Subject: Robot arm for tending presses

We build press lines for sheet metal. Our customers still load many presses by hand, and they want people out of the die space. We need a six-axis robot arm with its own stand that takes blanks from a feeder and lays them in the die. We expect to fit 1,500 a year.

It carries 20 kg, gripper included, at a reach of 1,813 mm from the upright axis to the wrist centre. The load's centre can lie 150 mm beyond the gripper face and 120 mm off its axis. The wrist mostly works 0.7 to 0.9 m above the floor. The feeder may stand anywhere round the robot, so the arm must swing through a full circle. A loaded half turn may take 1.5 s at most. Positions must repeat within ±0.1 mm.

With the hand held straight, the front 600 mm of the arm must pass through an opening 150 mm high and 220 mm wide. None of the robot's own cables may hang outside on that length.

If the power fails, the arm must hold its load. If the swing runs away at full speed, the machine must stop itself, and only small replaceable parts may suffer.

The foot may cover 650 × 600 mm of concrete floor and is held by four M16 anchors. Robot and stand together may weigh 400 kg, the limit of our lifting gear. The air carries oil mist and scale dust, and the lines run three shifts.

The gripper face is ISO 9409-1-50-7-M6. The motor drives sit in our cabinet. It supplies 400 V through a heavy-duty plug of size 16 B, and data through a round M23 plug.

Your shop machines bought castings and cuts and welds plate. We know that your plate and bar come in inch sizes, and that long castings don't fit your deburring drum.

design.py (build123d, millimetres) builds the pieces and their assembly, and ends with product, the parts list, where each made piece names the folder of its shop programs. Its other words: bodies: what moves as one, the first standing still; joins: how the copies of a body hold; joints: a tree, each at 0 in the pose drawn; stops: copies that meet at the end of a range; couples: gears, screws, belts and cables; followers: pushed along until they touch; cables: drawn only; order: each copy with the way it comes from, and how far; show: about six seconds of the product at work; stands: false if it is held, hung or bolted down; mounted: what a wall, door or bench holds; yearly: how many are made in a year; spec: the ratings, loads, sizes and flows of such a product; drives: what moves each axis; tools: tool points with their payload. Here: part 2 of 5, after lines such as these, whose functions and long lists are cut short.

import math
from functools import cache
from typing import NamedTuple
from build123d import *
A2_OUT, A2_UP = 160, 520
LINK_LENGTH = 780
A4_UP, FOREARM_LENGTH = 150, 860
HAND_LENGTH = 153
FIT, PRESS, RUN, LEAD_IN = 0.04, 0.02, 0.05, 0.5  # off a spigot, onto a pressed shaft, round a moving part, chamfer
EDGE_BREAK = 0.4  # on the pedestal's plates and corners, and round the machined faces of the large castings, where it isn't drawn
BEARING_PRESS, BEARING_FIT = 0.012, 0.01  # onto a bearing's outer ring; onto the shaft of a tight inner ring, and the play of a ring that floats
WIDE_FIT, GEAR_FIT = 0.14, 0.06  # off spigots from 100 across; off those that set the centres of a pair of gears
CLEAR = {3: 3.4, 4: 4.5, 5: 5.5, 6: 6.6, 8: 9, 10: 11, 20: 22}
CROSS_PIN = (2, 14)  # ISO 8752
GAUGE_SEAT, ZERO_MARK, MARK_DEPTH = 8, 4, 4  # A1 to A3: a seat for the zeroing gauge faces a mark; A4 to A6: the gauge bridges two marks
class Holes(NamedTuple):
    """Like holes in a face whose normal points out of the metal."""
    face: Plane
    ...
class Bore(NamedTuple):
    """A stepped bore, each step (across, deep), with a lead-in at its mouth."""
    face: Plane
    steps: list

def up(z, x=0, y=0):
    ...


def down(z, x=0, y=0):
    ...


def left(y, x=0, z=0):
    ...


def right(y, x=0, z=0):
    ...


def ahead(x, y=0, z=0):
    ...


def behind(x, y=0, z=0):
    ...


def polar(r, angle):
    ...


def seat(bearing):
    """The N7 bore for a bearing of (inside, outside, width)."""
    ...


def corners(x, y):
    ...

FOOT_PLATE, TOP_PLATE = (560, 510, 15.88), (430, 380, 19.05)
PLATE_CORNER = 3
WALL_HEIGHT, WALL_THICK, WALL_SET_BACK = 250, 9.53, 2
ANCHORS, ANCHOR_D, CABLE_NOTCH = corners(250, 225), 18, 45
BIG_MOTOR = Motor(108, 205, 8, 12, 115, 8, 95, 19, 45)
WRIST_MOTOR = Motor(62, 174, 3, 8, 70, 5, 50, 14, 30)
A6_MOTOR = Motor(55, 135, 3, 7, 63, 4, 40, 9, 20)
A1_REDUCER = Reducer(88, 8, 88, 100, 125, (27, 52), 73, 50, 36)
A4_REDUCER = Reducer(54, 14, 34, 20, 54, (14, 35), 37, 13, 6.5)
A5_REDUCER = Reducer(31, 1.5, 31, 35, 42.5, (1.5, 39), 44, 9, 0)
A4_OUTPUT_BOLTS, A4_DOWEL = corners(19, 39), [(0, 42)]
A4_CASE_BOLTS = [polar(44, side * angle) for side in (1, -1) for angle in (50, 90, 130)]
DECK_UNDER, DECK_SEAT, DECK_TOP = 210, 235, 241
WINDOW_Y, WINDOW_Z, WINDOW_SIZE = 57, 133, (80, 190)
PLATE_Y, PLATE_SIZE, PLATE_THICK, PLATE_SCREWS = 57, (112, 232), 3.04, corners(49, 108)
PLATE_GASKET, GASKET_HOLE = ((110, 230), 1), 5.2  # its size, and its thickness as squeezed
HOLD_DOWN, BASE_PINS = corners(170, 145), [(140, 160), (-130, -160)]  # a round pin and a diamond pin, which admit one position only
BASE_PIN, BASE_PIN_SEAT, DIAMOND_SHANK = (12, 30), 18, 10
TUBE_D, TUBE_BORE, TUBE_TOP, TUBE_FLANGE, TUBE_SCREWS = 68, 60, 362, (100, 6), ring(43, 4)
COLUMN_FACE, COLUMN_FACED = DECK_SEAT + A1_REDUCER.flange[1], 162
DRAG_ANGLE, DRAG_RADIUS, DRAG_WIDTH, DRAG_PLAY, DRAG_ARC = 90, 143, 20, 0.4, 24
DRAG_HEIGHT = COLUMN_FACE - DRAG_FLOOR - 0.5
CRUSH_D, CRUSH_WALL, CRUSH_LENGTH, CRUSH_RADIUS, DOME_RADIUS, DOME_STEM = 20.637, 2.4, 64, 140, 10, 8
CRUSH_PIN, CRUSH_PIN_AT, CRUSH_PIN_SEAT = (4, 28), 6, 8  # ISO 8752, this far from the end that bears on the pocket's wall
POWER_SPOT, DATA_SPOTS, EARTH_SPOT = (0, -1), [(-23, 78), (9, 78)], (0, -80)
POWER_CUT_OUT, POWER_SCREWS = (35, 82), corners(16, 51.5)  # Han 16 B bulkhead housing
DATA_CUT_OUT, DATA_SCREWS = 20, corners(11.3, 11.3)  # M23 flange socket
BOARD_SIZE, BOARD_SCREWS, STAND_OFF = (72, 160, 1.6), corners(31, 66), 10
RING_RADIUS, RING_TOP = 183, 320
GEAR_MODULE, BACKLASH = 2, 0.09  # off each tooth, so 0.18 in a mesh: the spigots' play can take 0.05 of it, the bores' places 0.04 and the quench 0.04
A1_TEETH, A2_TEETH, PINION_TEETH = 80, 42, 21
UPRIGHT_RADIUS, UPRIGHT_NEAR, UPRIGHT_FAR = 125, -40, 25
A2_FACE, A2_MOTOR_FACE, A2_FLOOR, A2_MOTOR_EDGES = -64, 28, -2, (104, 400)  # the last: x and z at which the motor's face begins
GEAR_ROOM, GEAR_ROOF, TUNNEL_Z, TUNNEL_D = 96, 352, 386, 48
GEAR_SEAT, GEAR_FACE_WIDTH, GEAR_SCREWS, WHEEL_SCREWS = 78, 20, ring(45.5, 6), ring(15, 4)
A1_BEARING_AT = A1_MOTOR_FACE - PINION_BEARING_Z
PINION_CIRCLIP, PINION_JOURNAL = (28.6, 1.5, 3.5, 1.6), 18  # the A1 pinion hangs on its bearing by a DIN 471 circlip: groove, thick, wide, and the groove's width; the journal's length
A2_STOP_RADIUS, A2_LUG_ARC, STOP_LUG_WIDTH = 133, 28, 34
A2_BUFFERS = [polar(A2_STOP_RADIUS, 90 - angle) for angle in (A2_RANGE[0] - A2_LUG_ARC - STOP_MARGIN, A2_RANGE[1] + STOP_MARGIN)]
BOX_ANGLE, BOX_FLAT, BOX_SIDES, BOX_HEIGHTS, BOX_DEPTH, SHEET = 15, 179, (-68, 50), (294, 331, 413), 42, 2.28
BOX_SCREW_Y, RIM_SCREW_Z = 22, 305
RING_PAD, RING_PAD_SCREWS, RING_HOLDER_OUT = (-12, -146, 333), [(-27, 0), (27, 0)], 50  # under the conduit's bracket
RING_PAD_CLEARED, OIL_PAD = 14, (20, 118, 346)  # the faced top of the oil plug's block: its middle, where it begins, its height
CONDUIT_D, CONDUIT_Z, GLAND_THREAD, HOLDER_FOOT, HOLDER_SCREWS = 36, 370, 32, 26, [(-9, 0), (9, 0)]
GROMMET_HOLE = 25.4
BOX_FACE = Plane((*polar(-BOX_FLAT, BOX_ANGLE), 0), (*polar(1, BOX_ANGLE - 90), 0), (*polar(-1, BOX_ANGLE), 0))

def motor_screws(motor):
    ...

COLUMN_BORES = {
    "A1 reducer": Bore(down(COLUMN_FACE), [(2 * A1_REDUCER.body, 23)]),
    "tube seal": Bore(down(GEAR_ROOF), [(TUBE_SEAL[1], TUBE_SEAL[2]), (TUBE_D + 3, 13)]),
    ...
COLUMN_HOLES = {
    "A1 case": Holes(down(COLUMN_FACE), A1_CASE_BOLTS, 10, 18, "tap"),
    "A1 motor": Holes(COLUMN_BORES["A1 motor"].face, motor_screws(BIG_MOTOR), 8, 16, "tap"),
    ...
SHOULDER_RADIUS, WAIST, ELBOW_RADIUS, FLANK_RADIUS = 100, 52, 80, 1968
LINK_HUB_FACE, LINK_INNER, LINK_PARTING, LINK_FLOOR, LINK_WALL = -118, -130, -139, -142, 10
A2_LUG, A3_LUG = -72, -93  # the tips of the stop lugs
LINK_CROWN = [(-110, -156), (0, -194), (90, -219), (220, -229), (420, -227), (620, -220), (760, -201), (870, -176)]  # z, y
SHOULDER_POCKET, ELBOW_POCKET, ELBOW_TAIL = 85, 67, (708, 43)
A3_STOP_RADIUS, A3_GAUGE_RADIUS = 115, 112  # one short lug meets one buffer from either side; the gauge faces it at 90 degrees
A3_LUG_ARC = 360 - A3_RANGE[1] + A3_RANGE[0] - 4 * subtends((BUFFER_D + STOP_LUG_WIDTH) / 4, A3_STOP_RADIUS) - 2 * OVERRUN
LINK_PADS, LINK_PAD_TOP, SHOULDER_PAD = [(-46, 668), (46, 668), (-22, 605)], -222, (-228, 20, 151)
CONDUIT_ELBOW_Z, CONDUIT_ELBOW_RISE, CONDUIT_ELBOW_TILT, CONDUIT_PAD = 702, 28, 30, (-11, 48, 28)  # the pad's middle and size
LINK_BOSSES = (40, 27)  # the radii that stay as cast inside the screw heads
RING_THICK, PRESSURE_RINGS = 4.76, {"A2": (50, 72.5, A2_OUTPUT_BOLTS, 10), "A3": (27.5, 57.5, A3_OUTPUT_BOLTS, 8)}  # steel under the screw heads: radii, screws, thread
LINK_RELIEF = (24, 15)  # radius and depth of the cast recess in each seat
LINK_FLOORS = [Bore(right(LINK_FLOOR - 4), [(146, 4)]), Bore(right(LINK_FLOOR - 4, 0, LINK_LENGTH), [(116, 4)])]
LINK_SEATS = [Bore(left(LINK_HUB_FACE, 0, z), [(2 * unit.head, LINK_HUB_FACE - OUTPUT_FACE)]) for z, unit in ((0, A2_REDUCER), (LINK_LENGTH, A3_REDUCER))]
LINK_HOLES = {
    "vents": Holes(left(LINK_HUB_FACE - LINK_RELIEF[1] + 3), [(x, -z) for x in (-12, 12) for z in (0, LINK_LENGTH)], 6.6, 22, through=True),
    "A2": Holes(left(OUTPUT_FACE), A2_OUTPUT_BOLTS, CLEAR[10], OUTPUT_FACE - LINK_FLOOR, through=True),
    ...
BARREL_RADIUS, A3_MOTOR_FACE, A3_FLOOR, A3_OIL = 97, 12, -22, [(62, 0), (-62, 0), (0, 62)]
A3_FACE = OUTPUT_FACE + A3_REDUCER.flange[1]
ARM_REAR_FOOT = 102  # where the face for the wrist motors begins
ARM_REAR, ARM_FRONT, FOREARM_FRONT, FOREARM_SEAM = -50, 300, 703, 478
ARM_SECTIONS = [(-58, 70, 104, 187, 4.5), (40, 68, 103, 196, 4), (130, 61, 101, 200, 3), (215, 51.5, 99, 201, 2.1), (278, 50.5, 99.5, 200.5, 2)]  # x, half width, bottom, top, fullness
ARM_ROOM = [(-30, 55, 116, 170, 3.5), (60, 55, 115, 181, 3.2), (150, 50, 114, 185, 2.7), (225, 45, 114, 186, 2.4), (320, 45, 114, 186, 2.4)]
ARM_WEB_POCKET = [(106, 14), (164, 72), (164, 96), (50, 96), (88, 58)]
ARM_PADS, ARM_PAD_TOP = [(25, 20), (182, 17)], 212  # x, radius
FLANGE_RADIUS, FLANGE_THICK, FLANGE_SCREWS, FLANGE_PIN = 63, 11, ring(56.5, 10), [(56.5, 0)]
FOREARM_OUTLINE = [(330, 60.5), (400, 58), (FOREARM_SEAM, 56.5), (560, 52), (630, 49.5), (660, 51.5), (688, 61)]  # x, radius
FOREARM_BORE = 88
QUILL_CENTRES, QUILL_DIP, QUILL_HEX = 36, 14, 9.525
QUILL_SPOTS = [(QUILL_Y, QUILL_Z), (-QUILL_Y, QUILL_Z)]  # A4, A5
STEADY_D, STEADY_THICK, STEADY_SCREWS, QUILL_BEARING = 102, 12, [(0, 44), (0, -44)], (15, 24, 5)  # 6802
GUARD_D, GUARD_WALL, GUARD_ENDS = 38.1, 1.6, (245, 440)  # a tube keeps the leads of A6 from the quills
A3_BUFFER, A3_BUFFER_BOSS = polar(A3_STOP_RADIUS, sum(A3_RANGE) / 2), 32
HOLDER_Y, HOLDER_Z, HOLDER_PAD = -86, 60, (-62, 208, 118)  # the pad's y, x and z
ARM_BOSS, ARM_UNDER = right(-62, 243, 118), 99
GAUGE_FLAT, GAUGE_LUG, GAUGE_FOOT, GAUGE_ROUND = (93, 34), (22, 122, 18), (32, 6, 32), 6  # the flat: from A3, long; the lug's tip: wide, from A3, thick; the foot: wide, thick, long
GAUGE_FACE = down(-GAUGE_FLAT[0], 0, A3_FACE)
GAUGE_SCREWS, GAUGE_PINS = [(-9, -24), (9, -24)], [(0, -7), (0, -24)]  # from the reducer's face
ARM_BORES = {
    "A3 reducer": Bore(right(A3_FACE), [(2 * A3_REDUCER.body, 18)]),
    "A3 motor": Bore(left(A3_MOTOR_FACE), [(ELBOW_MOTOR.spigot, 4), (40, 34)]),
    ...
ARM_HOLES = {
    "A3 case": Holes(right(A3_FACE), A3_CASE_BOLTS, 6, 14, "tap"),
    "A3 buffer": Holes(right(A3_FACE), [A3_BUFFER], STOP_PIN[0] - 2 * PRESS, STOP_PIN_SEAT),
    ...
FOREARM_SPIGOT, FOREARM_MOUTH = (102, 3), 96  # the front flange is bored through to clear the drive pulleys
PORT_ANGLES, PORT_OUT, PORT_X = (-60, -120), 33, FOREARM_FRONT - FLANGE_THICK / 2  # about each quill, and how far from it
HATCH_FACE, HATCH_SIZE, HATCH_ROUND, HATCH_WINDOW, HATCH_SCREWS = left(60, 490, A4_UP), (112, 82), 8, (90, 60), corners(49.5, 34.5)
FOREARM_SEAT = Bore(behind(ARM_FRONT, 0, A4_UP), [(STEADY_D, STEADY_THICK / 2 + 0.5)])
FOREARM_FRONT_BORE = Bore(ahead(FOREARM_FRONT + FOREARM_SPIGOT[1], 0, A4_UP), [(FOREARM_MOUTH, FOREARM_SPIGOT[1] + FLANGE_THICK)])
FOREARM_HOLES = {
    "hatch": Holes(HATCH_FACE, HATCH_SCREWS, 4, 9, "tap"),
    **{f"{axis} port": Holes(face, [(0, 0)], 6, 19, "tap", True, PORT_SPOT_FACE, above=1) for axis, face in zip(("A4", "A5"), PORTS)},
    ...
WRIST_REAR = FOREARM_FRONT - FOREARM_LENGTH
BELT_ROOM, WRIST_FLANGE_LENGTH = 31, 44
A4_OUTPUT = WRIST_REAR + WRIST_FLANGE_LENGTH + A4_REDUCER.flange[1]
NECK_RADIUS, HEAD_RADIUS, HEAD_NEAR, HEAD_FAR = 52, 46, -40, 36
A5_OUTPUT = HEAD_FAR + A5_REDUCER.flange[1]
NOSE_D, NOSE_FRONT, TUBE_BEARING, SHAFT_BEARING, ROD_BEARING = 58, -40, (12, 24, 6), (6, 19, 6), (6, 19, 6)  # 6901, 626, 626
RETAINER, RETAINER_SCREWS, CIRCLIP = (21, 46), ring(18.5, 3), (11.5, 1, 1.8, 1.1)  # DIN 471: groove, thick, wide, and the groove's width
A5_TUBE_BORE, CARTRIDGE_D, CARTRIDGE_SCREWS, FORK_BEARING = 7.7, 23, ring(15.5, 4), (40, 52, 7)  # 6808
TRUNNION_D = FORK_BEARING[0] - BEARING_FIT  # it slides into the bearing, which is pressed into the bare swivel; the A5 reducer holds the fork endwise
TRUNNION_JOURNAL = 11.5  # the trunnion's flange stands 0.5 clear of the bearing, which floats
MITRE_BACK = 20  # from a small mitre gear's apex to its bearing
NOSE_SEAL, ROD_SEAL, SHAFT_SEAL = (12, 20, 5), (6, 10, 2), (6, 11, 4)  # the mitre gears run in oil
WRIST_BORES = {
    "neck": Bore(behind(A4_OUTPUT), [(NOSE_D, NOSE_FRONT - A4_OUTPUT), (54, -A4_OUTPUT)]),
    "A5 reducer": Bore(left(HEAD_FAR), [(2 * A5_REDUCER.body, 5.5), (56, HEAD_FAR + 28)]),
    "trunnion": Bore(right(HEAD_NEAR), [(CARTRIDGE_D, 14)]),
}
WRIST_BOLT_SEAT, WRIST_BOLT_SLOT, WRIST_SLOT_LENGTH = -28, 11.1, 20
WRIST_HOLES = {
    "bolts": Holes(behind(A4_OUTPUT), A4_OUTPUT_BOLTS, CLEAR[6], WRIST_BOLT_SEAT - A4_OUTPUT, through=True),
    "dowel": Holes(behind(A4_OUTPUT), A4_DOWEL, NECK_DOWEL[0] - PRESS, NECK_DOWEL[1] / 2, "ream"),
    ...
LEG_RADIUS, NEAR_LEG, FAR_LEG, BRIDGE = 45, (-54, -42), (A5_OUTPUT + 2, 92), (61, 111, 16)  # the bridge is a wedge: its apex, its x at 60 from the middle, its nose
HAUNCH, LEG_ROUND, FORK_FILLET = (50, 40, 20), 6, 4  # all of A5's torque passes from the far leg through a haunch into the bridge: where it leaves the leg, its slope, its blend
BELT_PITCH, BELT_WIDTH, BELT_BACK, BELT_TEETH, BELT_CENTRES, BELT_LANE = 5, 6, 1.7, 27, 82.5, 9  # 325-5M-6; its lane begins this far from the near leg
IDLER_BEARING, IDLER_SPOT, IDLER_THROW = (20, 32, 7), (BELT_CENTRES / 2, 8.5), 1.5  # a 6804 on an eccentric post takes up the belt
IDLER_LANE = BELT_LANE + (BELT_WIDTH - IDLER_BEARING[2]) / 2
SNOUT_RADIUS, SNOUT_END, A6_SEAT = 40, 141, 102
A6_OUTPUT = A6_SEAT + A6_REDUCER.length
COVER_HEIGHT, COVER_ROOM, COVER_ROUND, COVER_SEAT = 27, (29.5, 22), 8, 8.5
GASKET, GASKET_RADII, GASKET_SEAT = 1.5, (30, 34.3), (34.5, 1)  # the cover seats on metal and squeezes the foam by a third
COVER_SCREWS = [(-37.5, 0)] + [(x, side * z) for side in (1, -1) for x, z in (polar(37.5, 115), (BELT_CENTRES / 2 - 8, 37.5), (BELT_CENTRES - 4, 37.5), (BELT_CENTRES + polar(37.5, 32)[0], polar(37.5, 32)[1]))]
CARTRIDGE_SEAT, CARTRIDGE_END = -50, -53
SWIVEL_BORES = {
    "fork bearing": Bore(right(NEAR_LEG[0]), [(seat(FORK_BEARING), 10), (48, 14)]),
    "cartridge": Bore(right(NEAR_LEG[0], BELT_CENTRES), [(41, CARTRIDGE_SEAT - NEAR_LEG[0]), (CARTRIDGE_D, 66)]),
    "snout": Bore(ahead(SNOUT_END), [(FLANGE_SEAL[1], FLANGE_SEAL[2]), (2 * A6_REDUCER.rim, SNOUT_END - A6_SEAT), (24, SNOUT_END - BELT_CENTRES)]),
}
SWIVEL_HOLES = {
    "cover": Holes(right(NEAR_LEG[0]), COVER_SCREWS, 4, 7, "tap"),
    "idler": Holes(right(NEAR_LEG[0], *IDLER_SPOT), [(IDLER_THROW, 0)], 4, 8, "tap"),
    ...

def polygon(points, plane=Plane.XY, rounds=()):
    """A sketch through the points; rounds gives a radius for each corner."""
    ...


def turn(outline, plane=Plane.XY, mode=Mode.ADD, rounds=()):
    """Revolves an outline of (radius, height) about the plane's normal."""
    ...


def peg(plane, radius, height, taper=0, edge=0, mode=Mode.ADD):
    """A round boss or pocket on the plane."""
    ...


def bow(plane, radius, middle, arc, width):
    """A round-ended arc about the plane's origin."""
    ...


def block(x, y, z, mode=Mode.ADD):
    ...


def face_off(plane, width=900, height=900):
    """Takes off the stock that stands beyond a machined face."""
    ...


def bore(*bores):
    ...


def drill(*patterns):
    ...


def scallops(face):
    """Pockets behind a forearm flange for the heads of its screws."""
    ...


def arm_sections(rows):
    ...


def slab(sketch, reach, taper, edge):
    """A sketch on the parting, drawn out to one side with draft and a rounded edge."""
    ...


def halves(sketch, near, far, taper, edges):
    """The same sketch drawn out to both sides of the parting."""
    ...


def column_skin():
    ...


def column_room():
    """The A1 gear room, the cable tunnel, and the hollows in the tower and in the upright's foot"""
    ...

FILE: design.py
@cache
def make_column():
    with BuildPart() as column:
        add(column_skin())
        add(column_room(), mode=Mode.SUBTRACT)
        peg(down(COLUMN_FACE), COLUMN_FACED, 10, mode=Mode.SUBTRACT)
        peg(down(GEAR_ROOF), 46, 5, mode=Mode.SUBTRACT)
        face_off(COLUMN_BORES["A1 motor"].face, 130, 170)
        for x, z, radius in ((0, 0, UPRIGHT_RADIUS), *((*spot, 25) for spot in A2_BUFFERS)):
            peg(right(A2_FACE, A2_OUT + x, A2_UP + z), radius, 5, mode=Mode.SUBTRACT)
        extrude(polygon([A2_MOTOR_EDGES, (250, A2_MOTOR_EDGES[1]), (250, 560), (A2_MOTOR_EDGES[0], 560)], right(A2_MOTOR_FACE), (20, 0, 0, 0)), 10, (0, 1, 0), mode=Mode.SUBTRACT)
        with BuildSketch(COLUMN_HOLES["bracket"].face):
            with Locations((0, RING_PAD_CLEARED - 50)):
                RectangleRounded(120, 100, 25)
        extrude(amount=12, mode=Mode.SUBTRACT)
        block((OIL_PAD[0] - 30, OIL_PAD[0] + 30), (OIL_PAD[1], RING_RADIUS), (OIL_PAD[2], OIL_PAD[2] + 8), Mode.SUBTRACT)
        face_off(BOX_FACE.shift_origin(BOX_FACE.origin + Vector(0, 0, RIM_SCREW_Z)), 100, 50)
        face_off(COLUMN_HOLES["rim"].face, 100, 50)
        bore(*COLUMN_BORES.values())
        drill(*COLUMN_HOLES.values())
    return column.part


def link_flank(inset=0):
    """The centre of the hollow flank of the link arm, and where it touches the two hubs."""
    centre = Vector(WAIST + FLANK_RADIUS, math.sqrt((FLANK_RADIUS + SHOULDER_RADIUS) ** 2 - (FLANK_RADIUS + WAIST) ** 2))
    return centre, [hub + (centre - hub).normalized() * (radius - inset) for hub, radius in ((Vector(0, 0), SHOULDER_RADIUS), (Vector(0, LINK_LENGTH), ELBOW_RADIUS))]


def link_outline(y):
    centre, (low, high) = link_flank()
    with BuildSketch(right(y)) as outline:
        with BuildLine():
            ThreePointArc((-low.X, low.Y), (0, -SHOULDER_RADIUS), low)
            ThreePointArc((-high.X, high.Y), (0, LINK_LENGTH + ELBOW_RADIUS), high)
            for side in (1, -1):
                ThreePointArc((side * low.X, low.Y), (side * WAIST, centre.Y), (side * high.X, high.Y))
        make_face()
    return outline.sketch


def link_crown(sunk=0):
    """All that lies beyond the crowned outer face of the link arm."""
    sections = []
    for z, y in LINK_CROWN:
        with BuildSketch(up(z)) as section:
            with BuildLine():
                arc = ThreePointArc((-110, y + sunk + 11), (0, y + sunk), (110, y + sunk + 11))
                Polyline(arc @ 1, (110, -300), (-110, -300), arc @ 0)
            make_face()
        sections.append(section.sketch)
    return loft(sections, mode=Mode.PRIVATE)


@cache
def link_skin():
    with BuildPart() as skin:
        extrude(link_outline(LINK_PARTING), 100, taper=1.5)
        add(link_crown(), mode=Mode.SUBTRACT)
        fillet(skin.faces().sort_by(SortBy.AREA)[-2:].sort_by(Axis.Y)[0].edges(), 7)
        add(slab(link_outline(LINK_PARTING).mirror(right(LINK_PARTING)), LINK_INNER - LINK_PARTING, 3, 6))
        for z, radius in ((0, SHOULDER_RADIUS), (LINK_LENGTH, ELBOW_RADIUS)):
            peg(left(LINK_INNER - 4, 0, z), radius - 5, LINK_HUB_FACE - LINK_INNER + 7, 6)
            peg(right(LINK_HUB_FACE + 4, 0, z), LINK_RELIEF[0], LINK_RELIEF[1] + 4, 10, 3, Mode.SUBTRACT)
        for z, tip, *arc in ((0, A2_LUG, A2_STOP_RADIUS, -90 - A2_LUG_ARC / 2, A2_LUG_ARC), (LINK_LENGTH, A3_LUG, A3_STOP_RADIUS, 90, A3_LUG_ARC)):
            add(slab(bow(left(LINK_INNER - 4, 0, z), *arc, STOP_LUG_WIDTH + 1), tip - LINK_INNER + 4, 1.5, 3))
        peg(right(*SHOULDER_PAD).offset(-8), 11, 8, 8, 1.5)
        for x, z in LINK_PADS:
            peg(right(LINK_PAD_TOP + 13, x, z), 10, 13, 8, 1.5)
    return skin.part


def elbow_tear():
    """The floor of the pocket at the elbow, as cast."""
    with BuildSketch(right(LINK_FLOOR - 3)) as tear:
        with Locations((0, LINK_LENGTH)):
            Circle(ELBOW_POCKET - 2)
        with Locations((0, ELBOW_TAIL[0])):
            Circle(ELBOW_TAIL[1] - 2)
        slope = math.degrees(math.asin((ELBOW_POCKET - ELBOW_TAIL[1]) / (LINK_LENGTH - ELBOW_TAIL[0])))
        (x0, z0), (x1, z1) = polar(ELBOW_TAIL[1] - 2, -slope), polar(ELBOW_POCKET - 2, -slope)
        Polygon((x0, ELBOW_TAIL[0] + z0), (x1, LINK_LENGTH + z1), (-x1, LINK_LENGTH + z1), (-x0, ELBOW_TAIL[0] + z0), align=None)
    return tear.sketch


@cache
def link_room():
    """The two open hubs, and the passage between them that carries the conduit."""
    (centre, _), sections = link_flank(), []
    for z, roof in ((20, -186), (120, -208), (260, -217), (420, -216), (580, -210), (715, -195)):
        half = min(centre.X - math.sqrt(FLANK_RADIUS ** 2 - (z - centre.Y) ** 2) - LINK_WALL, 70 if z < centre.Y else 39)
        sections.append(polygon([(-half, LINK_FLOOR + 1), (half, LINK_FLOOR + 1), (half - 3, roof), (3 - half, roof)], up(z), (8, 8, 14, 14)))
    with BuildPart() as room:
        loft(sections)
        block((-100, 100), (LINK_FLOOR - 3.5, -100), (-100, 160), Mode.SUBTRACT)
        block((-100, 100), (LINK_FLOOR - 3.5, -100), (635, 800), Mode.SUBTRACT)
        peg(right(LINK_FLOOR - 3), SHOULDER_POCKET - 2, 110, -2)
        extrude(elbow_tear(), 110, taper=-2)
        for z, radius in zip((0, LINK_LENGTH), LINK_BOSSES):
            peg(right(LINK_FLOOR - 2, 0, z), radius - 4, 7, 20, 2, Mode.SUBTRACT)
    return room.part


@cache
def make_link_arm():
    with BuildPart() as link:
        add(link_skin())
        add(link_room(), mode=Mode.SUBTRACT)
        for hub, floor, boss in zip(LINK_SEATS, LINK_FLOORS, LINK_BOSSES):
            peg(hub.face, hub.steps[0][0] / 2 + 17, 6, mode=Mode.SUBTRACT)
            turn([(boss, 0), (floor.steps[0][0] / 2, 0), (floor.steps[0][0] / 2, -4), (boss, -4)], floor.face, Mode.SUBTRACT)
        with BuildSketch(LINK_HOLES["conduit"].face):
            with Locations((CONDUIT_PAD[0], 0)):
                RectangleRounded(*CONDUIT_PAD[1:], 8)
        extrude(amount=5, mode=Mode.SUBTRACT)
        bore(*LINK_SEATS)
        drill(*LINK_HOLES.values())
    return link.part


@cache
def arm_skin():
    with BuildPart() as skin:
        loft(arm_sections(ARM_SECTIONS))
        for x, radius in ARM_PADS:
            peg(up(185, x), radius + 2, ARM_PAD_TOP - 181, 5)
            fillet(skin.edges(Select.NEW), 6)
        turn([(0, 250), (49, 250), (FLANGE_RADIUS, ARM_FRONT - 12), (FLANGE_RADIUS, ARM_FRONT + 6), (0, ARM_FRONT + 6)], ahead(0, 0, A4_UP), rounds=(0, 0, 10, 0, 0))
        turn([(0, -A3_MOTOR_FACE - 3), (BARREL_RADIUS - 9, -A3_MOTOR_FACE - 3), (BARREL_RADIUS - 1, -7), (BARREL_RADIUS, 0), (BARREL_RADIUS - 2.5, -A3_FACE + 3), (0, -A3_FACE + 3)], right(0), rounds=(0, 0, 8, 0, 0, 0))
        halves(polygon([(-76, 52), (70, -58), (176, 62), (176, 135), (-44, 135)], Plane.XZ, (0, 0, 30, 0, 0)), -57, 9, 3, (12, 6))
        peg(right(0, *A3_BUFFER), A3_BUFFER_BOSS, -A3_FACE + 3, 3)
        peg(ARM_BOSS.offset(-34), 9, 34, 2, 1.5)
        add(slab(polygon([(HOLDER_PAD[1] + u, HOLDER_PAD[2] + v) for u, v in corners(19, 12)], right(-20), (5,) * 4), HOLDER_PAD[0] + 17, 2, 1))
        peg(right(A3_FLOOR), 67, 60, -2, mode=Mode.SUBTRACT)
    return skin.part


@cache
def arm_room():
    """The room for the shafts of A4 and A5, and the pocket in the web"""
    with BuildPart() as room:
        loft(arm_sections(ARM_ROOM))
        for y, z in QUILL_SPOTS:
            peg(behind(-20, y, A4_UP + z), 14, 50)
        extrude(polygon(ARM_WEB_POCKET, right(12), (6,) * 5), 44, taper=3)
    return room.part


@cache
def make_arm_housing():
    with BuildPart() as arm:
        add(arm_skin())
        add(arm_room(), mode=Mode.SUBTRACT)
        face_off(behind(ARM_REAR, 0, ARM_REAR_FOOT + 53), 160, 106)
        face_off(ahead(ARM_FRONT))
        face_off(right(A3_FACE))
        peg(left(A3_MOTOR_FACE), BARREL_RADIUS - 3, 6, mode=Mode.SUBTRACT)
        face_off(ARM_HOLES["holder"].face, 46, 32)
        face_off(up(ARM_PAD_TOP, 100), 280, 60)
        face_off(GAUGE_FACE, 70, 2 * GAUGE_FLAT[1])
        bore(*ARM_BORES.values())
        scallops(ARM_BORES["steady"].face)
        drill(*ARM_HOLES.values())
    return arm.part


@cache
def forearm_skin():
    end = FOREARM_FRONT + FOREARM_SPIGOT[1] + 5
    with BuildSketch(ahead(0, 0, A4_UP).location * Plane.XZ.location) as outline:
        with BuildLine():
            flank = Spline((FLANGE_RADIUS, ARM_FRONT + 8), *((r, x) for x, r in FOREARM_OUTLINE), (FLANGE_RADIUS - 1, FOREARM_FRONT - 7), tangents=((-0.1, 1), (0, 1)))
            Polyline(flank @ 1, (FLANGE_RADIUS - 1, end), (0, end), (0, ARM_FRONT - 6), (FLANGE_RADIUS, ARM_FRONT - 6), flank @ 0)
        make_face()
    axis = Axis((0, 0, A4_UP), (1, 0, 0))
    with BuildSketch(ahead(0, 0, A4_UP).location * Plane.XZ.location) as seam:
        with Locations((dict(FOREARM_OUTLINE)[FOREARM_SEAM] + 1.2, FOREARM_SEAM)):
            Circle(2)
    with BuildPart() as skin:
        revolve(outline.sketch.rotate(axis, 180), axis)
        with BuildSketch(HATCH_FACE.offset(-30)):
            RectangleRounded(HATCH_SIZE[0] + 4, HATCH_SIZE[1] + 4, HATCH_ROUND + 2)
        extrude(amount=33, taper=2)
        fillet(skin.edges(Select.NEW), 4)
        revolve(seam.sketch.rotate(axis, 60), axis, 240, mode=Mode.SUBTRACT)
    return skin.part


@cache
def forearm_room():
    r = FOREARM_BORE / 2
    with BuildPart() as room:
        turn([(0, ARM_FRONT - 20), (r + 1, ARM_FRONT - 20), (r + 1, 330), (r + 6, 370), (r + 5, 460), (r, 590), (r, 655), (r + 2, 675), (r + 2, FOREARM_FRONT + 25), (0, FOREARM_FRONT + 25)], ahead(0, 0, A4_UP))
        with BuildSketch(HATCH_FACE.offset(-30)):
            RectangleRounded(*HATCH_WINDOW, 12)
        extrude(amount=40)
    return room.part


@cache
def make_forearm():
    r, height = (FOREARM_SPIGOT[0] - WIDE_FIT) / 2, FOREARM_SPIGOT[1]
    with BuildPart() as forearm:
        add(forearm_skin())
        add(forearm_room(), mode=Mode.SUBTRACT)
        face_off(behind(ARM_FRONT))
        turn([(0, height), (r, height, LEAD_IN), (r, 0), (80, 0), (80, 20), (0, 20)], FOREARM_HOLES["front"].face, Mode.SUBTRACT)
        face_off(HATCH_FACE, HATCH_SIZE[0] + 8, HATCH_SIZE[1] + 8)
        bore(FOREARM_SEAT, FOREARM_FRONT_BORE)
        scallops(FOREARM_HOLES["front"].face)
        drill(*FOREARM_HOLES.values())
    return forearm.part


@cache
def wrist_skin():
    with BuildPart() as skin:
        turn([(0, A4_OUTPUT - 6), (NECK_RADIUS + 1, A4_OUTPUT - 6), (NECK_RADIUS - 1, -22), (HEAD_RADIUS - 6, 14), (0, 30)], ahead(0), rounds=(0, 0, 40, 16, 0))
        peg(left(HEAD_NEAR - 5), HEAD_RADIUS, HEAD_FAR - HEAD_NEAR + 10)
    return skin.part


@cache
def wrist_room():
    with BuildPart() as room:
        peg(behind(0), 23, 20 - A4_OUTPUT)
        peg(right(HEAD_FAR + 20), 24.5, HEAD_FAR + 44, edge=5)
    return room.part


@cache
def make_wrist_body():
    with BuildPart() as body:
        add(wrist_skin())
        add(wrist_room(), mode=Mode.SUBTRACT)
        face_off(behind(A4_OUTPUT))
        face_off(right(HEAD_NEAR))
        face_off(left(HEAD_FAR, 4), 100)
        bore(*WRIST_BORES.values())
        drill(*WRIST_HOLES.values())
        with BuildSketch(ahead(WRIST_BOLT_SEAT)):
            with Locations(*((y, z + math.copysign(WRIST_SLOT_LENGTH / 2, z)) for y, z in A4_OUTPUT_BOLTS)):
                SlotCenterToCenter(WRIST_SLOT_LENGTH, WRIST_BOLT_SLOT, rotation=90)
        extrude(amount=70, mode=Mode.SUBTRACT)
    return body.part


@cache
def swivel_skin():
    with BuildSketch(left(NEAR_LEG[0] - 4, BELT_CENTRES / 2)) as side:
        SlotCenterToCenter(BELT_CENTRES, 2 * LEG_RADIUS)
    plan = polygon([(-60, -70), (114, -70), (114, 34), (72, FAR_LEG[1]), (-60, FAR_LEG[1])], rounds=(0, 0, 30, 55, 0))
    toe = polygon([(BELT_CENTRES, -70), (140, -70), (140, -40), (110, -29), (BELT_CENTRES, -29)])  # the near leg runs on under the belt cover
    gap = polygon([(-70, -60), (BRIDGE[1], -60), (BRIDGE[0], 0), (BRIDGE[1], 60), (-70, 60)], right(FAR_LEG[0] + 5), (0, 0, BRIDGE[2], 0, 0))
    start, slope, blend = HAUNCH
    foot = FAR_LEG[0] - (140 - start) * math.tan(math.radians(slope))
    between = polygon([(-90, NEAR_LEG[1]), (140, NEAR_LEG[1]), (140, foot), (start, FAR_LEG[0]), (-90, FAR_LEG[0])], rounds=(0, 0, 0, blend, 0))
    with BuildPart() as skin:
        extrude(side.sketch, 170)
        extrude(plan, 50, taper=3, mode=Mode.INTERSECT)
        fillet(skin.edges().filter_by(GeomType.ELLIPSE).sort_by(Axis.X)[0], LEG_ROUND)
        with BuildPart():
            extrude(side.sketch, 40)
            extrude(toe, 50, taper=3, mode=Mode.INTERSECT)
        mirror(about=Plane.XY)
        with BuildPart(mode=Mode.SUBTRACT) as fork:
            extrude(gap, FAR_LEG[0] - NEAR_LEG[1] + 10)
            add(extrude(between, 70, both=True, taper=-1.2, mode=Mode.PRIVATE), mode=Mode.INTERSECT)
            fillet([edge for edge in fork.edges() if edge.bounding_box().min.X > BRIDGE[0] and edge.bounding_box().size.Z > 5], FORK_FILLET)
        peg(right(FAR_LEG[0] + 4), A5_REDUCER.head + 3, FAR_LEG[0] + 8 - A5_OUTPUT)
        turn([(0, 96), (SNOUT_RADIUS + 1, 96), (SNOUT_RADIUS, SNOUT_END + 4), (0, SNOUT_END + 4)], ahead(0))
    return skin.part


@cache
def make_swivel():
    with BuildPart() as swivel:
        add(swivel_skin())
        face_off(right(NEAR_LEG[0]))
        face_off(right(A5_OUTPUT), 80, 100)
        face_off(ahead(SNOUT_END))
        bore(*SWIVEL_BORES.values())
        drill(*SWIVEL_HOLES.values())
    return swivel.part


# ---------------------------------------------------------------- plates and sheet metal
PEDESTAL_HOLES = [Holes(up(TOP_PLATE[2]), HOLD_DOWN, CLEAR[20], TOP_PLATE[2], through=True),
                  *(Holes(up(TOP_PLATE[2]), [spot], d - PRESS, TOP_PLATE[2], "ream", True) for spot, d in zip(BASE_PINS, (BASE_PIN[0], DIAMOND_SHANK)))]
SIDE_WALL, END_WALL = TOP_PLATE[0] - 2 * WALL_SET_BACK, TOP_PLATE[1] - 2 * WALL_SET_BACK - 2 * WALL_THICK


def wall_outline(length, notch=0):
    gap = [(-notch / 2, 0), (-notch / 2, notch), (notch / 2, notch), (notch / 2, 0)] if notch else []
    return [(-length / 2, 0), *gap, (length / 2, 0), (length / 2, WALL_HEIGHT), (-length / 2, WALL_HEIGHT)]


@cache
def make_wall(length, notch=0, edge=0):
    with BuildPart() as wall:
        extrude(polygon(wall_outline(length, notch)), WALL_THICK)
        if edge:
            chamfer(wall.edges().filter_by(Axis.Y).group_by(Axis.Z)[-1], edge)
    return wall.part


def plate(size, thick, radius, *patterns, edge=0):
    with BuildPart() as part:
        with BuildSketch():
            RectangleRounded(*size, radius)
        extrude(amount=thick)
        if edge:
            chamfer(part.edges().filter_by(Plane.XY), edge)
        drill(*patterns)
    return part.part


def through(thick, spots, d, kind="drill"):
    return Holes(up(thick), spots, d, thick, kind, True)


def around(centres, spots):
    return [(x + u, y + v) for x, y in centres for u, v in spots]

PLUG_PLATE_CUT = [through(PLATE_THICK, PLATE_SCREWS, CLEAR[5]), through(PLATE_THICK, around([POWER_SPOT], POWER_SCREWS), CLEAR[4]), through(PLATE_THICK, DATA_SPOTS, DATA_CUT_OUT)]
PLUG_PLATE_TAPS = [through(PLATE_THICK, around(DATA_SPOTS, DATA_SCREWS), 3, "tap"), through(PLATE_THICK, [EARTH_SPOT], 6, "tap")]
BOARD_COVER_HOLES = [through(PLATE_THICK, PLATE_SCREWS, CLEAR[5]), through(PLATE_THICK, BOARD_SCREWS, 4.2, "ream")]
RING_BRACKET = [(-36, 10), (-36, -10), (-18, -RING_HOLDER_OUT - 14), (18, -RING_HOLDER_OUT - 14), (36, -10), (36, 10)]
RING_BRACKET_HOLES = [through(PLATE_THICK, RING_PAD_SCREWS, CLEAR[6]), through(PLATE_THICK, around([(0, -RING_HOLDER_OUT)], HOLDER_SCREWS), CLEAR[5])]
ARM_BRACKET = (40, 11, 44)  # wide, above its screws, out from the arm
ARM_BRACKET_DROP = HOLDER_PAD[2] - HOLDER_Z - HOLDER_FOOT
GLAND_DEPTH = 22


@cache
def make_foot_plate():
    return plate(FOOT_PLATE[:2], FOOT_PLATE[2], PLATE_CORNER, through(FOOT_PLATE[2], ANCHORS, ANCHOR_D), edge=EDGE_BREAK)


@cache
def make_top_plate():
    return plate(TOP_PLATE[:2], TOP_PLATE[2], PLATE_CORNER, *PEDESTAL_HOLES, edge=EDGE_BREAK)


@cache
def make_plug_plate():
    with BuildPart() as part:
        add(plate(PLATE_SIZE, PLATE_THICK, 4, *PLUG_PLATE_CUT, *PLUG_PLATE_TAPS))
        with BuildSketch():
            with Locations(POWER_SPOT):
                RectangleRounded(*POWER_CUT_OUT, 2)
        extrude(amount=PLATE_THICK, mode=Mode.SUBTRACT)
    return part.part


@cache
def make_board_cover():
    return plate(PLATE_SIZE, PLATE_THICK, 4, *BOARD_COVER_HOLES)


@cache
def make_hatch_cover():
    return plate(HATCH_SIZE, SHEET, HATCH_ROUND, through(SHEET, HATCH_SCREWS, CLEAR[4]))


@cache
def make_retainer():
    with BuildPart() as part:
        add(make_ring(*RETAINER, SHEET))
        drill(through(SHEET, RETAINER_SCREWS, CLEAR[3]))
    return part.part


FLAT_GASKETS = {  # size, corner, window, screws and their holes
    "Plate gasket": (PLATE_GASKET[0], 4, WINDOW_SIZE, PLATE_SCREWS, GASKET_HOLE),
    "Hatch gasket": (HATCH_SIZE, HATCH_ROUND, HATCH_WINDOW, HATCH_SCREWS, 4.2),
}


@cache
def make_flat_gasket(name):
    size, corner, window, spots, hole = FLAT_GASKETS[name]
    with BuildPart() as gasket:
        add(plate(size, GASKET, corner, through(GASKET, spots, hole)))
        with BuildSketch():
            RectangleRounded(*window, 12)
        extrude(amount=GASKET, mode=Mode.SUBTRACT)
    return gasket.part


@cache
def make_pressure_ring(axis):
    inner, outer, screws, d = PRESSURE_RINGS[axis]
    with BuildPart() as part:
        turn([(inner, 0), (outer, 0), (outer, RING_THICK), (inner, RING_THICK)])
        drill(through(RING_THICK, screws, CLEAR[d]))
    return part.part


def drag_stop_corners():
    return [polar(DRAG_RADIUS + out * DRAG_WIDTH / 2, side * DRAG_ARC / 2) for out, side in ((1, 1), (1, -1), (-1, -1), (-1, 1))]


@cache
def make_drag_stop():
    a, b, c, d = drag_stop_corners()
    with BuildPart() as slider:
        with BuildSketch():
            with BuildLine():
                ThreePointArc(a, (DRAG_RADIUS + DRAG_WIDTH / 2, 0), b)
                Line(b, c)
                ThreePointArc(c, (DRAG_RADIUS - DRAG_WIDTH / 2, 0), d)
                Line(d, a)
            make_face()
        extrude(amount=DRAG_HEIGHT)
    return slider.part


CRUSH_HOLE = Holes(ahead(CRUSH_D / 2, 0, CRUSH_PIN_AT), [(0, 0)], CRUSH_PIN[0], CRUSH_D, through=True)


@cache
def make_crush_tube():
    with BuildPart() as tube:
        add(make_ring(CRUSH_D - 2 * CRUSH_WALL, CRUSH_D, CRUSH_LENGTH))
        drill(CRUSH_HOLE)
    return tube.part


@cache
def make_board():
    return plate(BOARD_SIZE[:2], BOARD_SIZE[2], 2, through(BOARD_SIZE[2], BOARD_SCREWS, 3.2))


@cache
def make_ring_bracket():
    with BuildPart() as bracket:
        extrude(polygon(RING_BRACKET, rounds=(5,) * 6), PLATE_THICK)
        drill(*RING_BRACKET_HOLES)
    return bracket.part


@cache
def make_junction_box():
    (x0, x1), (foot, low, high), t = BOX_SIDES, BOX_HEIGHTS, SHEET
    section = [(x0, -BOX_DEPTH), (x0, t), (x1, t), (x1, -BOX_DEPTH), (x1 - t, -BOX_DEPTH), (x1 - t, 0), (x0 + t, 0), (x0 + t, -BOX_DEPTH)]
    with BuildPart() as box:
        extrude(polygon(section, right(high - t), (0, 2 * t, 2 * t, 0, 0, t, t, 0)), high - t - low)
        block((x0 + 3 * t, x1 - 3 * t), (foot, low), (0, t))
        drill(through(t, COLUMN_HOLES["box"].spots, CLEAR[6]), Holes(ahead(x1, CONDUIT_Z, -GLAND_DEPTH), [(0, 0)], GLAND_THREAD + 0.4, t, through=True),
              Holes(behind(x0, CONDUIT_Z, -GLAND_DEPTH), [(0, 0)], GROMMET_HOLE, t, through=True))
    return box.part


@cache
def make_junction_cover():
    (x0, x1), (foot, _, high), t = BOX_SIDES, BOX_HEIGHTS, SHEET
    section = [(foot, t), (high + t, t), (high + t, -BOX_DEPTH - t), (high, -BOX_DEPTH - t), (high, 0), (foot, 0)]
    with BuildPart() as cover:
        extrude(polygon(section, ahead(x0), (0, 2 * t, 0, 0, t, 0)), x1 - x0)
        drill(through(t, COLUMN_HOLES["box"].spots, CLEAR[6]))
    return cover.part


@cache
def make_arm_bracket():
    (width, top, out), drop, t = ARM_BRACKET, ARM_BRACKET_DROP, PLATE_THICK
    with BuildPart() as bracket:
        extrude(polygon([(top, 0), (top, t), (t - drop, t), (t - drop, out), (-drop, out), (-drop, 0)], ahead(-width / 2), (0, 0, t, 0, 0, 2 * t)), width)
        drill(through(t, HOLDER_SCREWS, CLEAR[5]), Holes(left(t - drop, 0, HOLDER_PAD[0] - HOLDER_Y), [(y, x) for x, y in HOLDER_SCREWS], CLEAR[5], t, through=True))
    return bracket.part


GAUGE_BRACKET_HOLES = {
    "screws": Holes(down(0), GAUGE_SCREWS, CLEAR[5], GAUGE_FOOT[1], through=True),
    "pins": Holes(down(0), GAUGE_PINS, 4.02, GAUGE_FOOT[1], "ream", True),
}
GAUGE_HOLE = Holes(right(-GAUGE_LUG[2], 0, GAUGE_FLAT[0] + GAUGE_FOOT[1] - A3_GAUGE_RADIUS), [(0, 0)], GAUGE_SEAT, GAUGE_LUG[2], "ream", True)


def gauge_lug():
    """Its corners, from the foot to the tip."""
    tip = GAUGE_FLAT[0] + GAUGE_FOOT[1] - GAUGE_LUG[1]
    return [(GAUGE_FOOT[0] / 2, 0), (GAUGE_LUG[0] / 2, tip), (-GAUGE_LUG[0] / 2, tip), (-GAUGE_FOOT[0] / 2, 0)]


@cache
def make_gauge_bracket():
    """The lug hangs from the foot, whose underside is z = 0."""
    (width, thick, length), lug = GAUGE_FOOT, GAUGE_LUG[2]
    with BuildPart() as bracket:
        block((-width / 2, width / 2), (-lug, length), (0, thick))
        extrude(polygon(gauge_lug(), right(0), (0, GAUGE_ROUND, GAUGE_ROUND, 0)), lug, (0, -1, 0))
        drill(*GAUGE_BRACKET_HOLES.values(), GAUGE_HOLE)
    return bracket.part


def oval_sketch(radius, plane=Plane.XY):
    """The outline of the belt's room, cover and gasket."""
    with BuildSketch(plane) as sketch:
        with Locations((BELT_CENTRES / 2, 0)):
            SlotCenterToCenter(BELT_CENTRES, 2 * radius)
    return sketch.sketch


COVER_HOLES = Holes(up(COVER_HEIGHT), COVER_SCREWS, CLEAR[4], COVER_HEIGHT, through=True, sink=(8, COVER_HEIGHT - COVER_SEAT))
COVER_PORT = Holes(up(COVER_HEIGHT), [(BELT_CENTRES / 2, -14)], 6, COVER_HEIGHT - COVER_ROOM[1], "tap", True)  # for a look at the belt


@cache
def make_belt_cover():
    with BuildPart() as cover:
        extrude(oval_sketch(LEG_RADIUS), COVER_HEIGHT)
        fillet(cover.edges().group_by(Axis.Z)[-1], COVER_ROUND)
        for radius, depth in (COVER_ROOM, GASKET_SEAT):
            extrude(oval_sketch(radius), depth, mode=Mode.SUBTRACT)
        drill(COVER_HOLES, COVER_PORT)
    return cover.part


@cache
def make_gasket():
    with BuildPart() as gasket:
        extrude(oval_sketch(GASKET_RADII[1]), GASKET)
        extrude(oval_sketch(GASKET_RADII[0]), GASKET, mode=Mode.SUBTRACT)
    return gasket.part


# ---------------------------------------------------------------- turned pieces
class Turned(NamedTuple):
    """An outline of (radius, height), and the holes that follow it."""
    outline: list
    holes: tuple = ()


def set_screw_hole(z, radius, d, bore_radius):
    return Holes(behind(-radius, 0, z), [(0, 0)], d, radius - bore_radius + 1, "tap", True)


def cross_hole(z, radius):
    return Holes(ahead(radius, 0, z), [(0, 0)], CROSS_PIN[0], 2 * radius, through=True)


def tip_radius(teeth):
    return GEAR_MODULE * (teeth + 2) / 2


def pulley_radius(teeth, pitch):
    return round(teeth * pitch / math.pi / 2 - {3: 0.2, 5: 0.57}[pitch], 1)


C = LEAD_IN
SMALL_TEETH, SMALL_PITCH, SMALL_BELT, SMALL_FACE, SMALL_FLANGE = 26, 3, 10, 10.5, 13.2  # 10 AT3 / 150
LARGE_FLANGE, POST_HEAD, POST_HEAD_D, POST_FLATS = 23, (IDLER_LANE + IDLER_BEARING[2], 18.5), 23, 21
SMALL_RADIUS, LARGE_RADIUS = pulley_radius(SMALL_TEETH, SMALL_PITCH), pulley_radius(BELT_TEETH, BELT_PITCH)
# The AT3 tooth, 1.5 at its tip, 1.1 high and of 50 degrees, bears on straight flanks; the end mill leaves the floor round, and so deeper
GROOVES = {3: (1.984, 1.45, 25), 5: (3.175, 2.1, 6)}  # AT3, 5M: across the floor, deep, and the lean of each flank
SHAFT_SEAT, PINION_SCREW_SEAT = BIG_MOTOR.reach, 60
A1_PINION_TEETH_AT, A2_PINION_TEETH_AT, A1_GEAR_TEETH_AT = (117, 141), (46, 68.5), (8, 8 + GEAR_FACE_WIDTH)
A2_WHEEL_SEAT, WHEEL_BORE, GEAR_PILOT = 83, 18, (80, 3)
HEX_SOCKET = QUILL_HEX + 0.08
A4_PULLEY_BORE, NOSE_PRESS = 15.97, 0.07  # 0.05 tight on the wave generator; tight in the wrist body
# Each drive pulley is a cup, with two 6800 under its belt, on an eccentric post that tensions the belt. Heights are from the belt room's floor.
# A set screw holds it on the quill without play. Its bearings float on the post, so that the forearm can grow with heat.
A4_LANE, A5_LANE, DRIVE_HUB, QUILL_TIP, QUILL_NOSE = 1.5, 14, (7, 46), 26, (5, 30)  # where the teeth begin; the hub's radius and end; the nose's length and taper
DRIVE_COLLAR, DRIVE_SCREW_AT, COLLAR_RELIEF, POST_FLOAT = (9.5, 40.5), FOREARM_FRONT + BELT_ROOM - PORT_X, (24, 6), 0.5  # the collar's radius and end; its room in the motor bracket
PULLEY_BEARING, INPUT_BEARING, POST_D, POST_THROW, POST_SOCKET, POST_SCREW_AT = (10, 19, 5), (17, 30, 7), 12, 0.4, (5.08, 5), 37.5  # 6800; 6903 on the A4 input
POST_SPOTS = [(y, z + POST_THROW) for y, z in QUILL_SPOTS]
QUILL_LENGTH = FOREARM_FRONT + BELT_ROOM - QUILL_TIP - ARM_REAR - WRIST_MOTOR.reach
BRACKET_LENGTH, BRACKET_D, BRACKET_FLATS, BRACKET_SLOT, BRACKET_FLOOR, BRACKET_SCREWS, BRACKET_PINS = 79, 82, 53, 46, 43, [(0, 33), (0, -33)], [(13, 31), (-13, -31)]
A6_MOTOR_FACE = WRIST_REAR + BELT_ROOM - BRACKET_LENGTH
ROD_SEAT = A6_MOTOR.reach + 1  # rod and coupling stand clear of the motor shaft's end and float on its key: the rod's bearing alone places the mitre gear
A5_TUBE_ENDS, A6_ROD_ENDS = (A6_MOTOR_FACE + BRACKET_FLOOR - TUBE_BEARING[2] - 3, -30), (A6_MOTOR_FACE + ROD_SEAT, -8)
CIRCLIP_FLANKS = [  # the flank of each groove that bears, and the way from it to what the clip holds: front bearing, pulley, rear bearing
    (NOSE_FRONT - TUBE_BEARING[2] - CIRCLIP[1], 1), (WRIST_REAR + BELT_ROOM - A5_LANE + CIRCLIP[1], -1), (A6_MOTOR_FACE + BRACKET_FLOOR - TUBE_BEARING[2] - CIRCLIP[1], 1)]
BRACKET_SEAT = Bore(up(BRACKET_FLOOR), [(TUBE_BEARING[1] + BEARING_FIT, TUBE_BEARING[2] + 1)])  # to change the belts, the bracket slides off the bearing and over the rod's coupling
CROSS_SHAFT_ENDS, ROD_D = (8, 70), SHAFT_BEARING[0]
MITRE_PIN_AT, PULLEY_PIN_AT, COUPLING_PIN_AT = 14.3, 4.5, 27
NOSE_LENGTH, ROD_SEAL_SEAT = NOSE_FRONT - A4_OUTPUT, MITRE_BACK + ROD_BEARING[2] + 1 + ROD_SEAL[2]
NOSE_SEAL_SEAT = NOSE_LENGTH - TUBE_BEARING[2] - CIRCLIP[1] - 1 - NOSE_SEAL[2]
TOOL_FLANGE, TOOL_BORE, TOOL_CIRCLE = HAND_LENGTH - A6_OUTPUT, (31.5, 6), 50  # ISO 9409-1-50-7-M6


def pinion_outline(neck, teeth_at, inside):
    r, (low, high) = BIG_MOTOR.shaft / 2, teeth_at
    return [(r, 5, C), *neck, (tip_radius(PINION_TEETH), low, C), (tip_radius(PINION_TEETH), high, C), (inside[0][0], high), *inside, (r, inside[-1][1])]


def drive_pulley(lane):
    """The quill finds its hexagon through a funnel."""
    cup, floor, end, (hub, top) = seat(PULLEY_BEARING) / 2, lane + 2 * PULLEY_BEARING[2], lane + SMALL_FACE, DRIVE_HUB
    collar, step = DRIVE_COLLAR
    return Turned([(cup, lane, 0.3), (SMALL_RADIUS, lane), (SMALL_RADIUS, end), (SMALL_FLANGE, end), (SMALL_FLANGE, end + 1), (collar, end + 1), (collar, step, C), (hub, step), (hub, top),
                   (hub - 0.6, top), (4.7, top - 3), (4.7, floor + 1), (7.5, floor + 1), (7.5, floor), (cup, floor)], (set_screw_hole(DRIVE_SCREW_AT, collar, 4, 4.7),))


def driven_pulley(hole, nose=()):
    """It is pressed on, with its flange on the other side than the drive pulley's. The one with a nose stops on a circlip, in a recess."""
    top = nose[-1][1] if nose else 1 + SMALL_FACE
    mouth = [(hole / 2, CIRCLIP[1], 0.3), (9.3, CIRCLIP[1]), (9.3, 0)] if nose else [(hole / 2, 0, 0.3)]
    return Turned([*mouth, (SMALL_FLANGE, 0), (SMALL_FLANGE, 1), (SMALL_RADIUS, 1), (SMALL_RADIUS, 1 + SMALL_FACE), *nose, (hole / 2, top, 0.3)])


def post(lane):
    r, foot, top = POST_D / 2, BELT_ROOM - WRIST_FLANGE_LENGTH, lane + 2 * PULLEY_BEARING[2]
    return Turned([(0, foot), (r, foot, C), (r, top), (0, top)], (Holes(up(top), [(0, POST_THROW)], 5, 7),))


def belt_pulley(rim):
    """One pulley of the swivel belt has its flange inside, the other outside."""
    r = ROD_D / 2 + 0.01
    return Turned([(r, 0), (4, 0), (4, 1), (8, 1), *rim, (r, rim[-1][1], 0.3)], (cross_hole(PULLEY_PIN_AT, 8),))


def cartridge(face, outside):
    """A holder for the two bearings of a cross shaft."""
    low, high, r, wide = face + MITRE_BACK, face - CARTRIDGE_END, seat(SHAFT_BEARING) / 2, SHAFT_BEARING[2]
    outline = [(r, low, 0.3), ((CARTRIDGE_D - FIT) / 2, low, C), ((CARTRIDGE_D - FIT) / 2, 0), *outside, (r, high, 0.3), (r, high - wide), (SHAFT_SEAL[1] / 2, high - wide), (SHAFT_SEAL[1] / 2, low + wide), (r, low + wide)]
    return Turned(outline, (Holes(up(high), CARTRIDGE_SCREWS, CLEAR[3], high, through=True),))


TURNED = {
    "Cable tube": Turned([(TUBE_BORE / 2, -TUBE_FLANGE[1], 2), (TUBE_FLANGE[0] / 2, -TUBE_FLANGE[1], C), (TUBE_FLANGE[0] / 2, 0), ((TUBE_D - FIT) / 2, 0), ((TUBE_D - FIT) / 2, TUBE_TOP - DECK_UNDER, 1.5), (TUBE_BORE / 2, TUBE_TOP - DECK_UNDER, 1.5)],
                         (Holes(down(-TUBE_FLANGE[1]), TUBE_SCREWS, CLEAR[5], TUBE_FLANGE[1], through=True),)),
    "Centre gear": Turned([(GEAR_PILOT[0] / 2, 0, C), (58, 0, C), (58, A1_GEAR_TEETH_AT[0], 1), (tip_radius(A1_TEETH), A1_GEAR_TEETH_AT[0], C), (tip_radius(A1_TEETH), A1_GEAR_TEETH_AT[1], C), (A1_REDUCER.hollow, A1_GEAR_TEETH_AT[1], C), (A1_REDUCER.hollow, GEAR_PILOT[1] + 1), (GEAR_PILOT[0] / 2, GEAR_PILOT[1] + 1)],
                          (Holes(up(A1_GEAR_TEETH_AT[1]), GEAR_SCREWS, CLEAR[5], A1_GEAR_TEETH_AT[1], through=True, sink=(9.5, 5)),)),
    "A1 pinion": Turned(pinion_outline([(14.7, 5, C), (14.7, A1_BEARING_AT - PINION_JOURNAL - 1), (15.005, A1_BEARING_AT - PINION_JOURNAL), (15.005, A1_BEARING_AT), (17.5, A1_BEARING_AT), (17.5, A1_PINION_TEETH_AT[0])], A1_PINION_TEETH_AT, [(0, SHAFT_SEAT + 1)]),
                        (Holes(down(SHAFT_SEAT + 1), [(0, 0)], 8, 14, "tap"),)),  # for a puller
    "A2 pinion": Turned(pinion_outline([(16, 5, C), (16, A2_PINION_TEETH_AT[0])], A2_PINION_TEETH_AT, [(5.5, PINION_SCREW_SEAT), (3.3, PINION_SCREW_SEAT), (3.3, SHAFT_SEAT)])),
    "A2 wheel": Turned([(WHEEL_BORE / 2, 0, C), (tip_radius(A2_TEETH), 0, C), (tip_radius(A2_TEETH), GEAR_FACE_WIDTH, C), (WHEEL_BORE / 2, GEAR_FACE_WIDTH, C)],
                       (Holes(up(GEAR_FACE_WIDTH), WHEEL_SCREWS, CLEAR[5], GEAR_FACE_WIDTH, through=True, sink=(9.5, 5)),)),
    "Quill coupling": Turned([(WRIST_MOTOR.shaft / 2, 6, C), (12, 6, C), (12, 52, C), (4.7, 52, C), (4.7, WRIST_MOTOR.reach), (WRIST_MOTOR.shaft / 2, WRIST_MOTOR.reach)],
                             (set_screw_hole(18, 12, 4, WRIST_MOTOR.shaft / 2), set_screw_hole(42, 12, 4, 4.7))),
    "Steady sleeve": Turned([(4.7, 2), (7.5, -3), (8.7, -3), (8.7, 0), ((QUILL_BEARING[0] + 0.01) / 2, 0), ((QUILL_BEARING[0] + 0.01) / 2, 8, C), (4.7, 8, C)]),
    "Steady plate": Turned([(GUARD_D / 2 + 0.05, 0, C), ((STEADY_D - WIDE_FIT) / 2, 0, C), ((STEADY_D - WIDE_FIT) / 2, STEADY_THICK, C), (GUARD_D / 2 + 0.05, STEADY_THICK, C)],
                           (Holes(up(STEADY_THICK), STEADY_SCREWS, CLEAR[4], STEADY_THICK, through=True, sink=(8, 4.5)),)),
    "Wrist flange": Turned([(FOREARM_SPIGOT[0] / 2, 0, C), (FLANGE_RADIUS - 1, 0, C), (FLANGE_RADIUS - 1, 16), (A4_REDUCER.rim + 1, 30), (A4_REDUCER.rim + 0.5, WRIST_FLANGE_LENGTH, C), (A4_REDUCER.body, WRIST_FLANGE_LENGTH, C),
                            (A4_REDUCER.body, WRIST_FLANGE_LENGTH - 2.5), (14, WRIST_FLANGE_LENGTH - 2.5), (14, BELT_ROOM + INPUT_BEARING[2]), (seat(INPUT_BEARING) / 2, BELT_ROOM + INPUT_BEARING[2]),
                            (seat(INPUT_BEARING) / 2, BELT_ROOM, 0.3), (FOREARM_SPIGOT[0] / 2, BELT_ROOM)],
                           (Holes(down(0), FLANGE_SCREWS, 5, 10, "tap"), Holes(down(BELT_ROOM), A4_CASE_BOLTS, CLEAR[5], WRIST_FLANGE_LENGTH - BELT_ROOM, through=True, sink=(9.5, 5.3)),
                            Holes(down(BELT_ROOM), BRACKET_SCREWS, 5, 9, "tap"), Holes(down(BELT_ROOM), [(x, -y) for x, y in BRACKET_PINS], 4 - PRESS, 6, "ream"), Holes(down(0), FLANGE_PIN, 4 - PRESS, 6, "ream"),
                            Holes(down(BELT_ROOM), [(x, -y) for x, y in POST_SPOTS], POST_D + 0.02, WRIST_FLANGE_LENGTH - BELT_ROOM, "ream", True),
                            *(Holes(face(side * (A4_REDUCER.rim + 1), POST_SPOTS[0][1], POST_SCREW_AT), [(0, 0)], 5, 15, "tap", True) for face, side in ((ahead, 1), (behind, -1))),
                            Holes(ahead(A4_REDUCER.rim + 1, 0, POST_SCREW_AT), [(0, 0)], ZERO_MARK, MARK_DEPTH))),
    "Motor bracket": Turned([(A6_MOTOR.spigot / 2, 0, C), (BRACKET_D / 2, 0, 1), (BRACKET_D / 2, BRACKET_LENGTH, C), (BRACKET_SEAT.steps[0][0] / 2, BRACKET_LENGTH), (BRACKET_SEAT.steps[0][0] / 2, BRACKET_FLOOR - BRACKET_SEAT.steps[0][1]),
                             (10.5, BRACKET_FLOOR - BRACKET_SEAT.steps[0][1]), (10.5, 4), (A6_MOTOR.spigot / 2, 4)],
                            (Holes(down(0), motor_screws(A6_MOTOR), 4, 10, "tap"), Holes(down(0), BRACKET_SCREWS, CLEAR[5], BRACKET_LENGTH, through=True, sink=(9.5, 36)), Holes(up(BRACKET_LENGTH), BRACKET_PINS, 4.02, 7, "ream"),
                             Holes(ahead(BRACKET_FLATS / 2, 0, COUPLING_PIN_AT), [(0, 0)], 6, BRACKET_FLATS, through=True))),  # the last lets a punch reach the coupling's pin
    "Rod coupling": Turned([(A6_MOTOR.shaft / 2, 5, 0.3), (9, 5, C), (9, 33, C), (ROD_D / 2 + 0.01, 33, 0.3), (ROD_D / 2 + 0.01, ROD_SEAT), (A6_MOTOR.shaft / 2, ROD_SEAT)],
                           (cross_hole(COUPLING_PIN_AT, 9),)),
    "Bearing nose": Turned([(20, -3, 1), ((NOSE_D - FIT) / 2, -3, C), ((NOSE_D - FIT) / 2, 0), ((NOSE_D + NOSE_PRESS) / 2, 1), ((NOSE_D + NOSE_PRESS) / 2, NOSE_LENGTH, C), (seat(TUBE_BEARING) / 2, NOSE_LENGTH, C),
                            (seat(TUBE_BEARING) / 2, NOSE_LENGTH - TUBE_BEARING[2]), (NOSE_SEAL[1] / 2, NOSE_LENGTH - TUBE_BEARING[2]), (NOSE_SEAL[1] / 2, NOSE_SEAL_SEAT), (8, NOSE_SEAL_SEAT), (8, 22), (20, 22)],
                           (Holes(up(NOSE_LENGTH), RETAINER_SCREWS, 3, 7, "tap"),)),
    "Trunnion": cartridge(HEAD_NEAR, [(TRUNNION_D / 2, 0, C), (TRUNNION_D / 2, TRUNNION_JOURNAL), (21.5, TRUNNION_JOURNAL), (21.5, 13)]),
    "Cartridge": cartridge(CARTRIDGE_SEAT, [(20, 0), (20, 3)]),
    "A4 drive pulley": drive_pulley(A4_LANE),
    "A5 drive pulley": drive_pulley(A5_LANE),
    "A4 post": post(A4_LANE),
    "A5 post": post(A5_LANE),
    "A4 pulley": driven_pulley(A4_PULLEY_BORE),
    "A5 pulley": driven_pulley(TUBE_BEARING[0] - 1.5 * PRESS, [(7.6, 1 + SMALL_FACE), (7.6, BRACKET_LENGTH - BRACKET_FLOOR - A5_LANE + 1)]),
    "A6 pulley": belt_pulley([(8, 8), (LARGE_FLANGE, 8), (LARGE_FLANGE, 9), (LARGE_RADIUS, 9), (LARGE_RADIUS, 17)]),
    "A6 lower pulley": belt_pulley([(8, 9), (LARGE_RADIUS, 9), (LARGE_RADIUS, 17), (LARGE_FLANGE, 17), (LARGE_FLANGE, 18)]),
    "Idler post": Turned([(0, 0), (IDLER_BEARING[0] / 2 + 0.005, 0, 0.3), (IDLER_BEARING[0] / 2 + 0.005, POST_HEAD[0]), (POST_HEAD_D / 2, POST_HEAD[0]), (POST_HEAD_D / 2, POST_HEAD[1], 0.3), (0, POST_HEAD[1])],
                         (Holes(up(POST_HEAD[1]), SWIVEL_HOLES["idler"].spots, CLEAR[4], POST_HEAD[1], through=True),)),
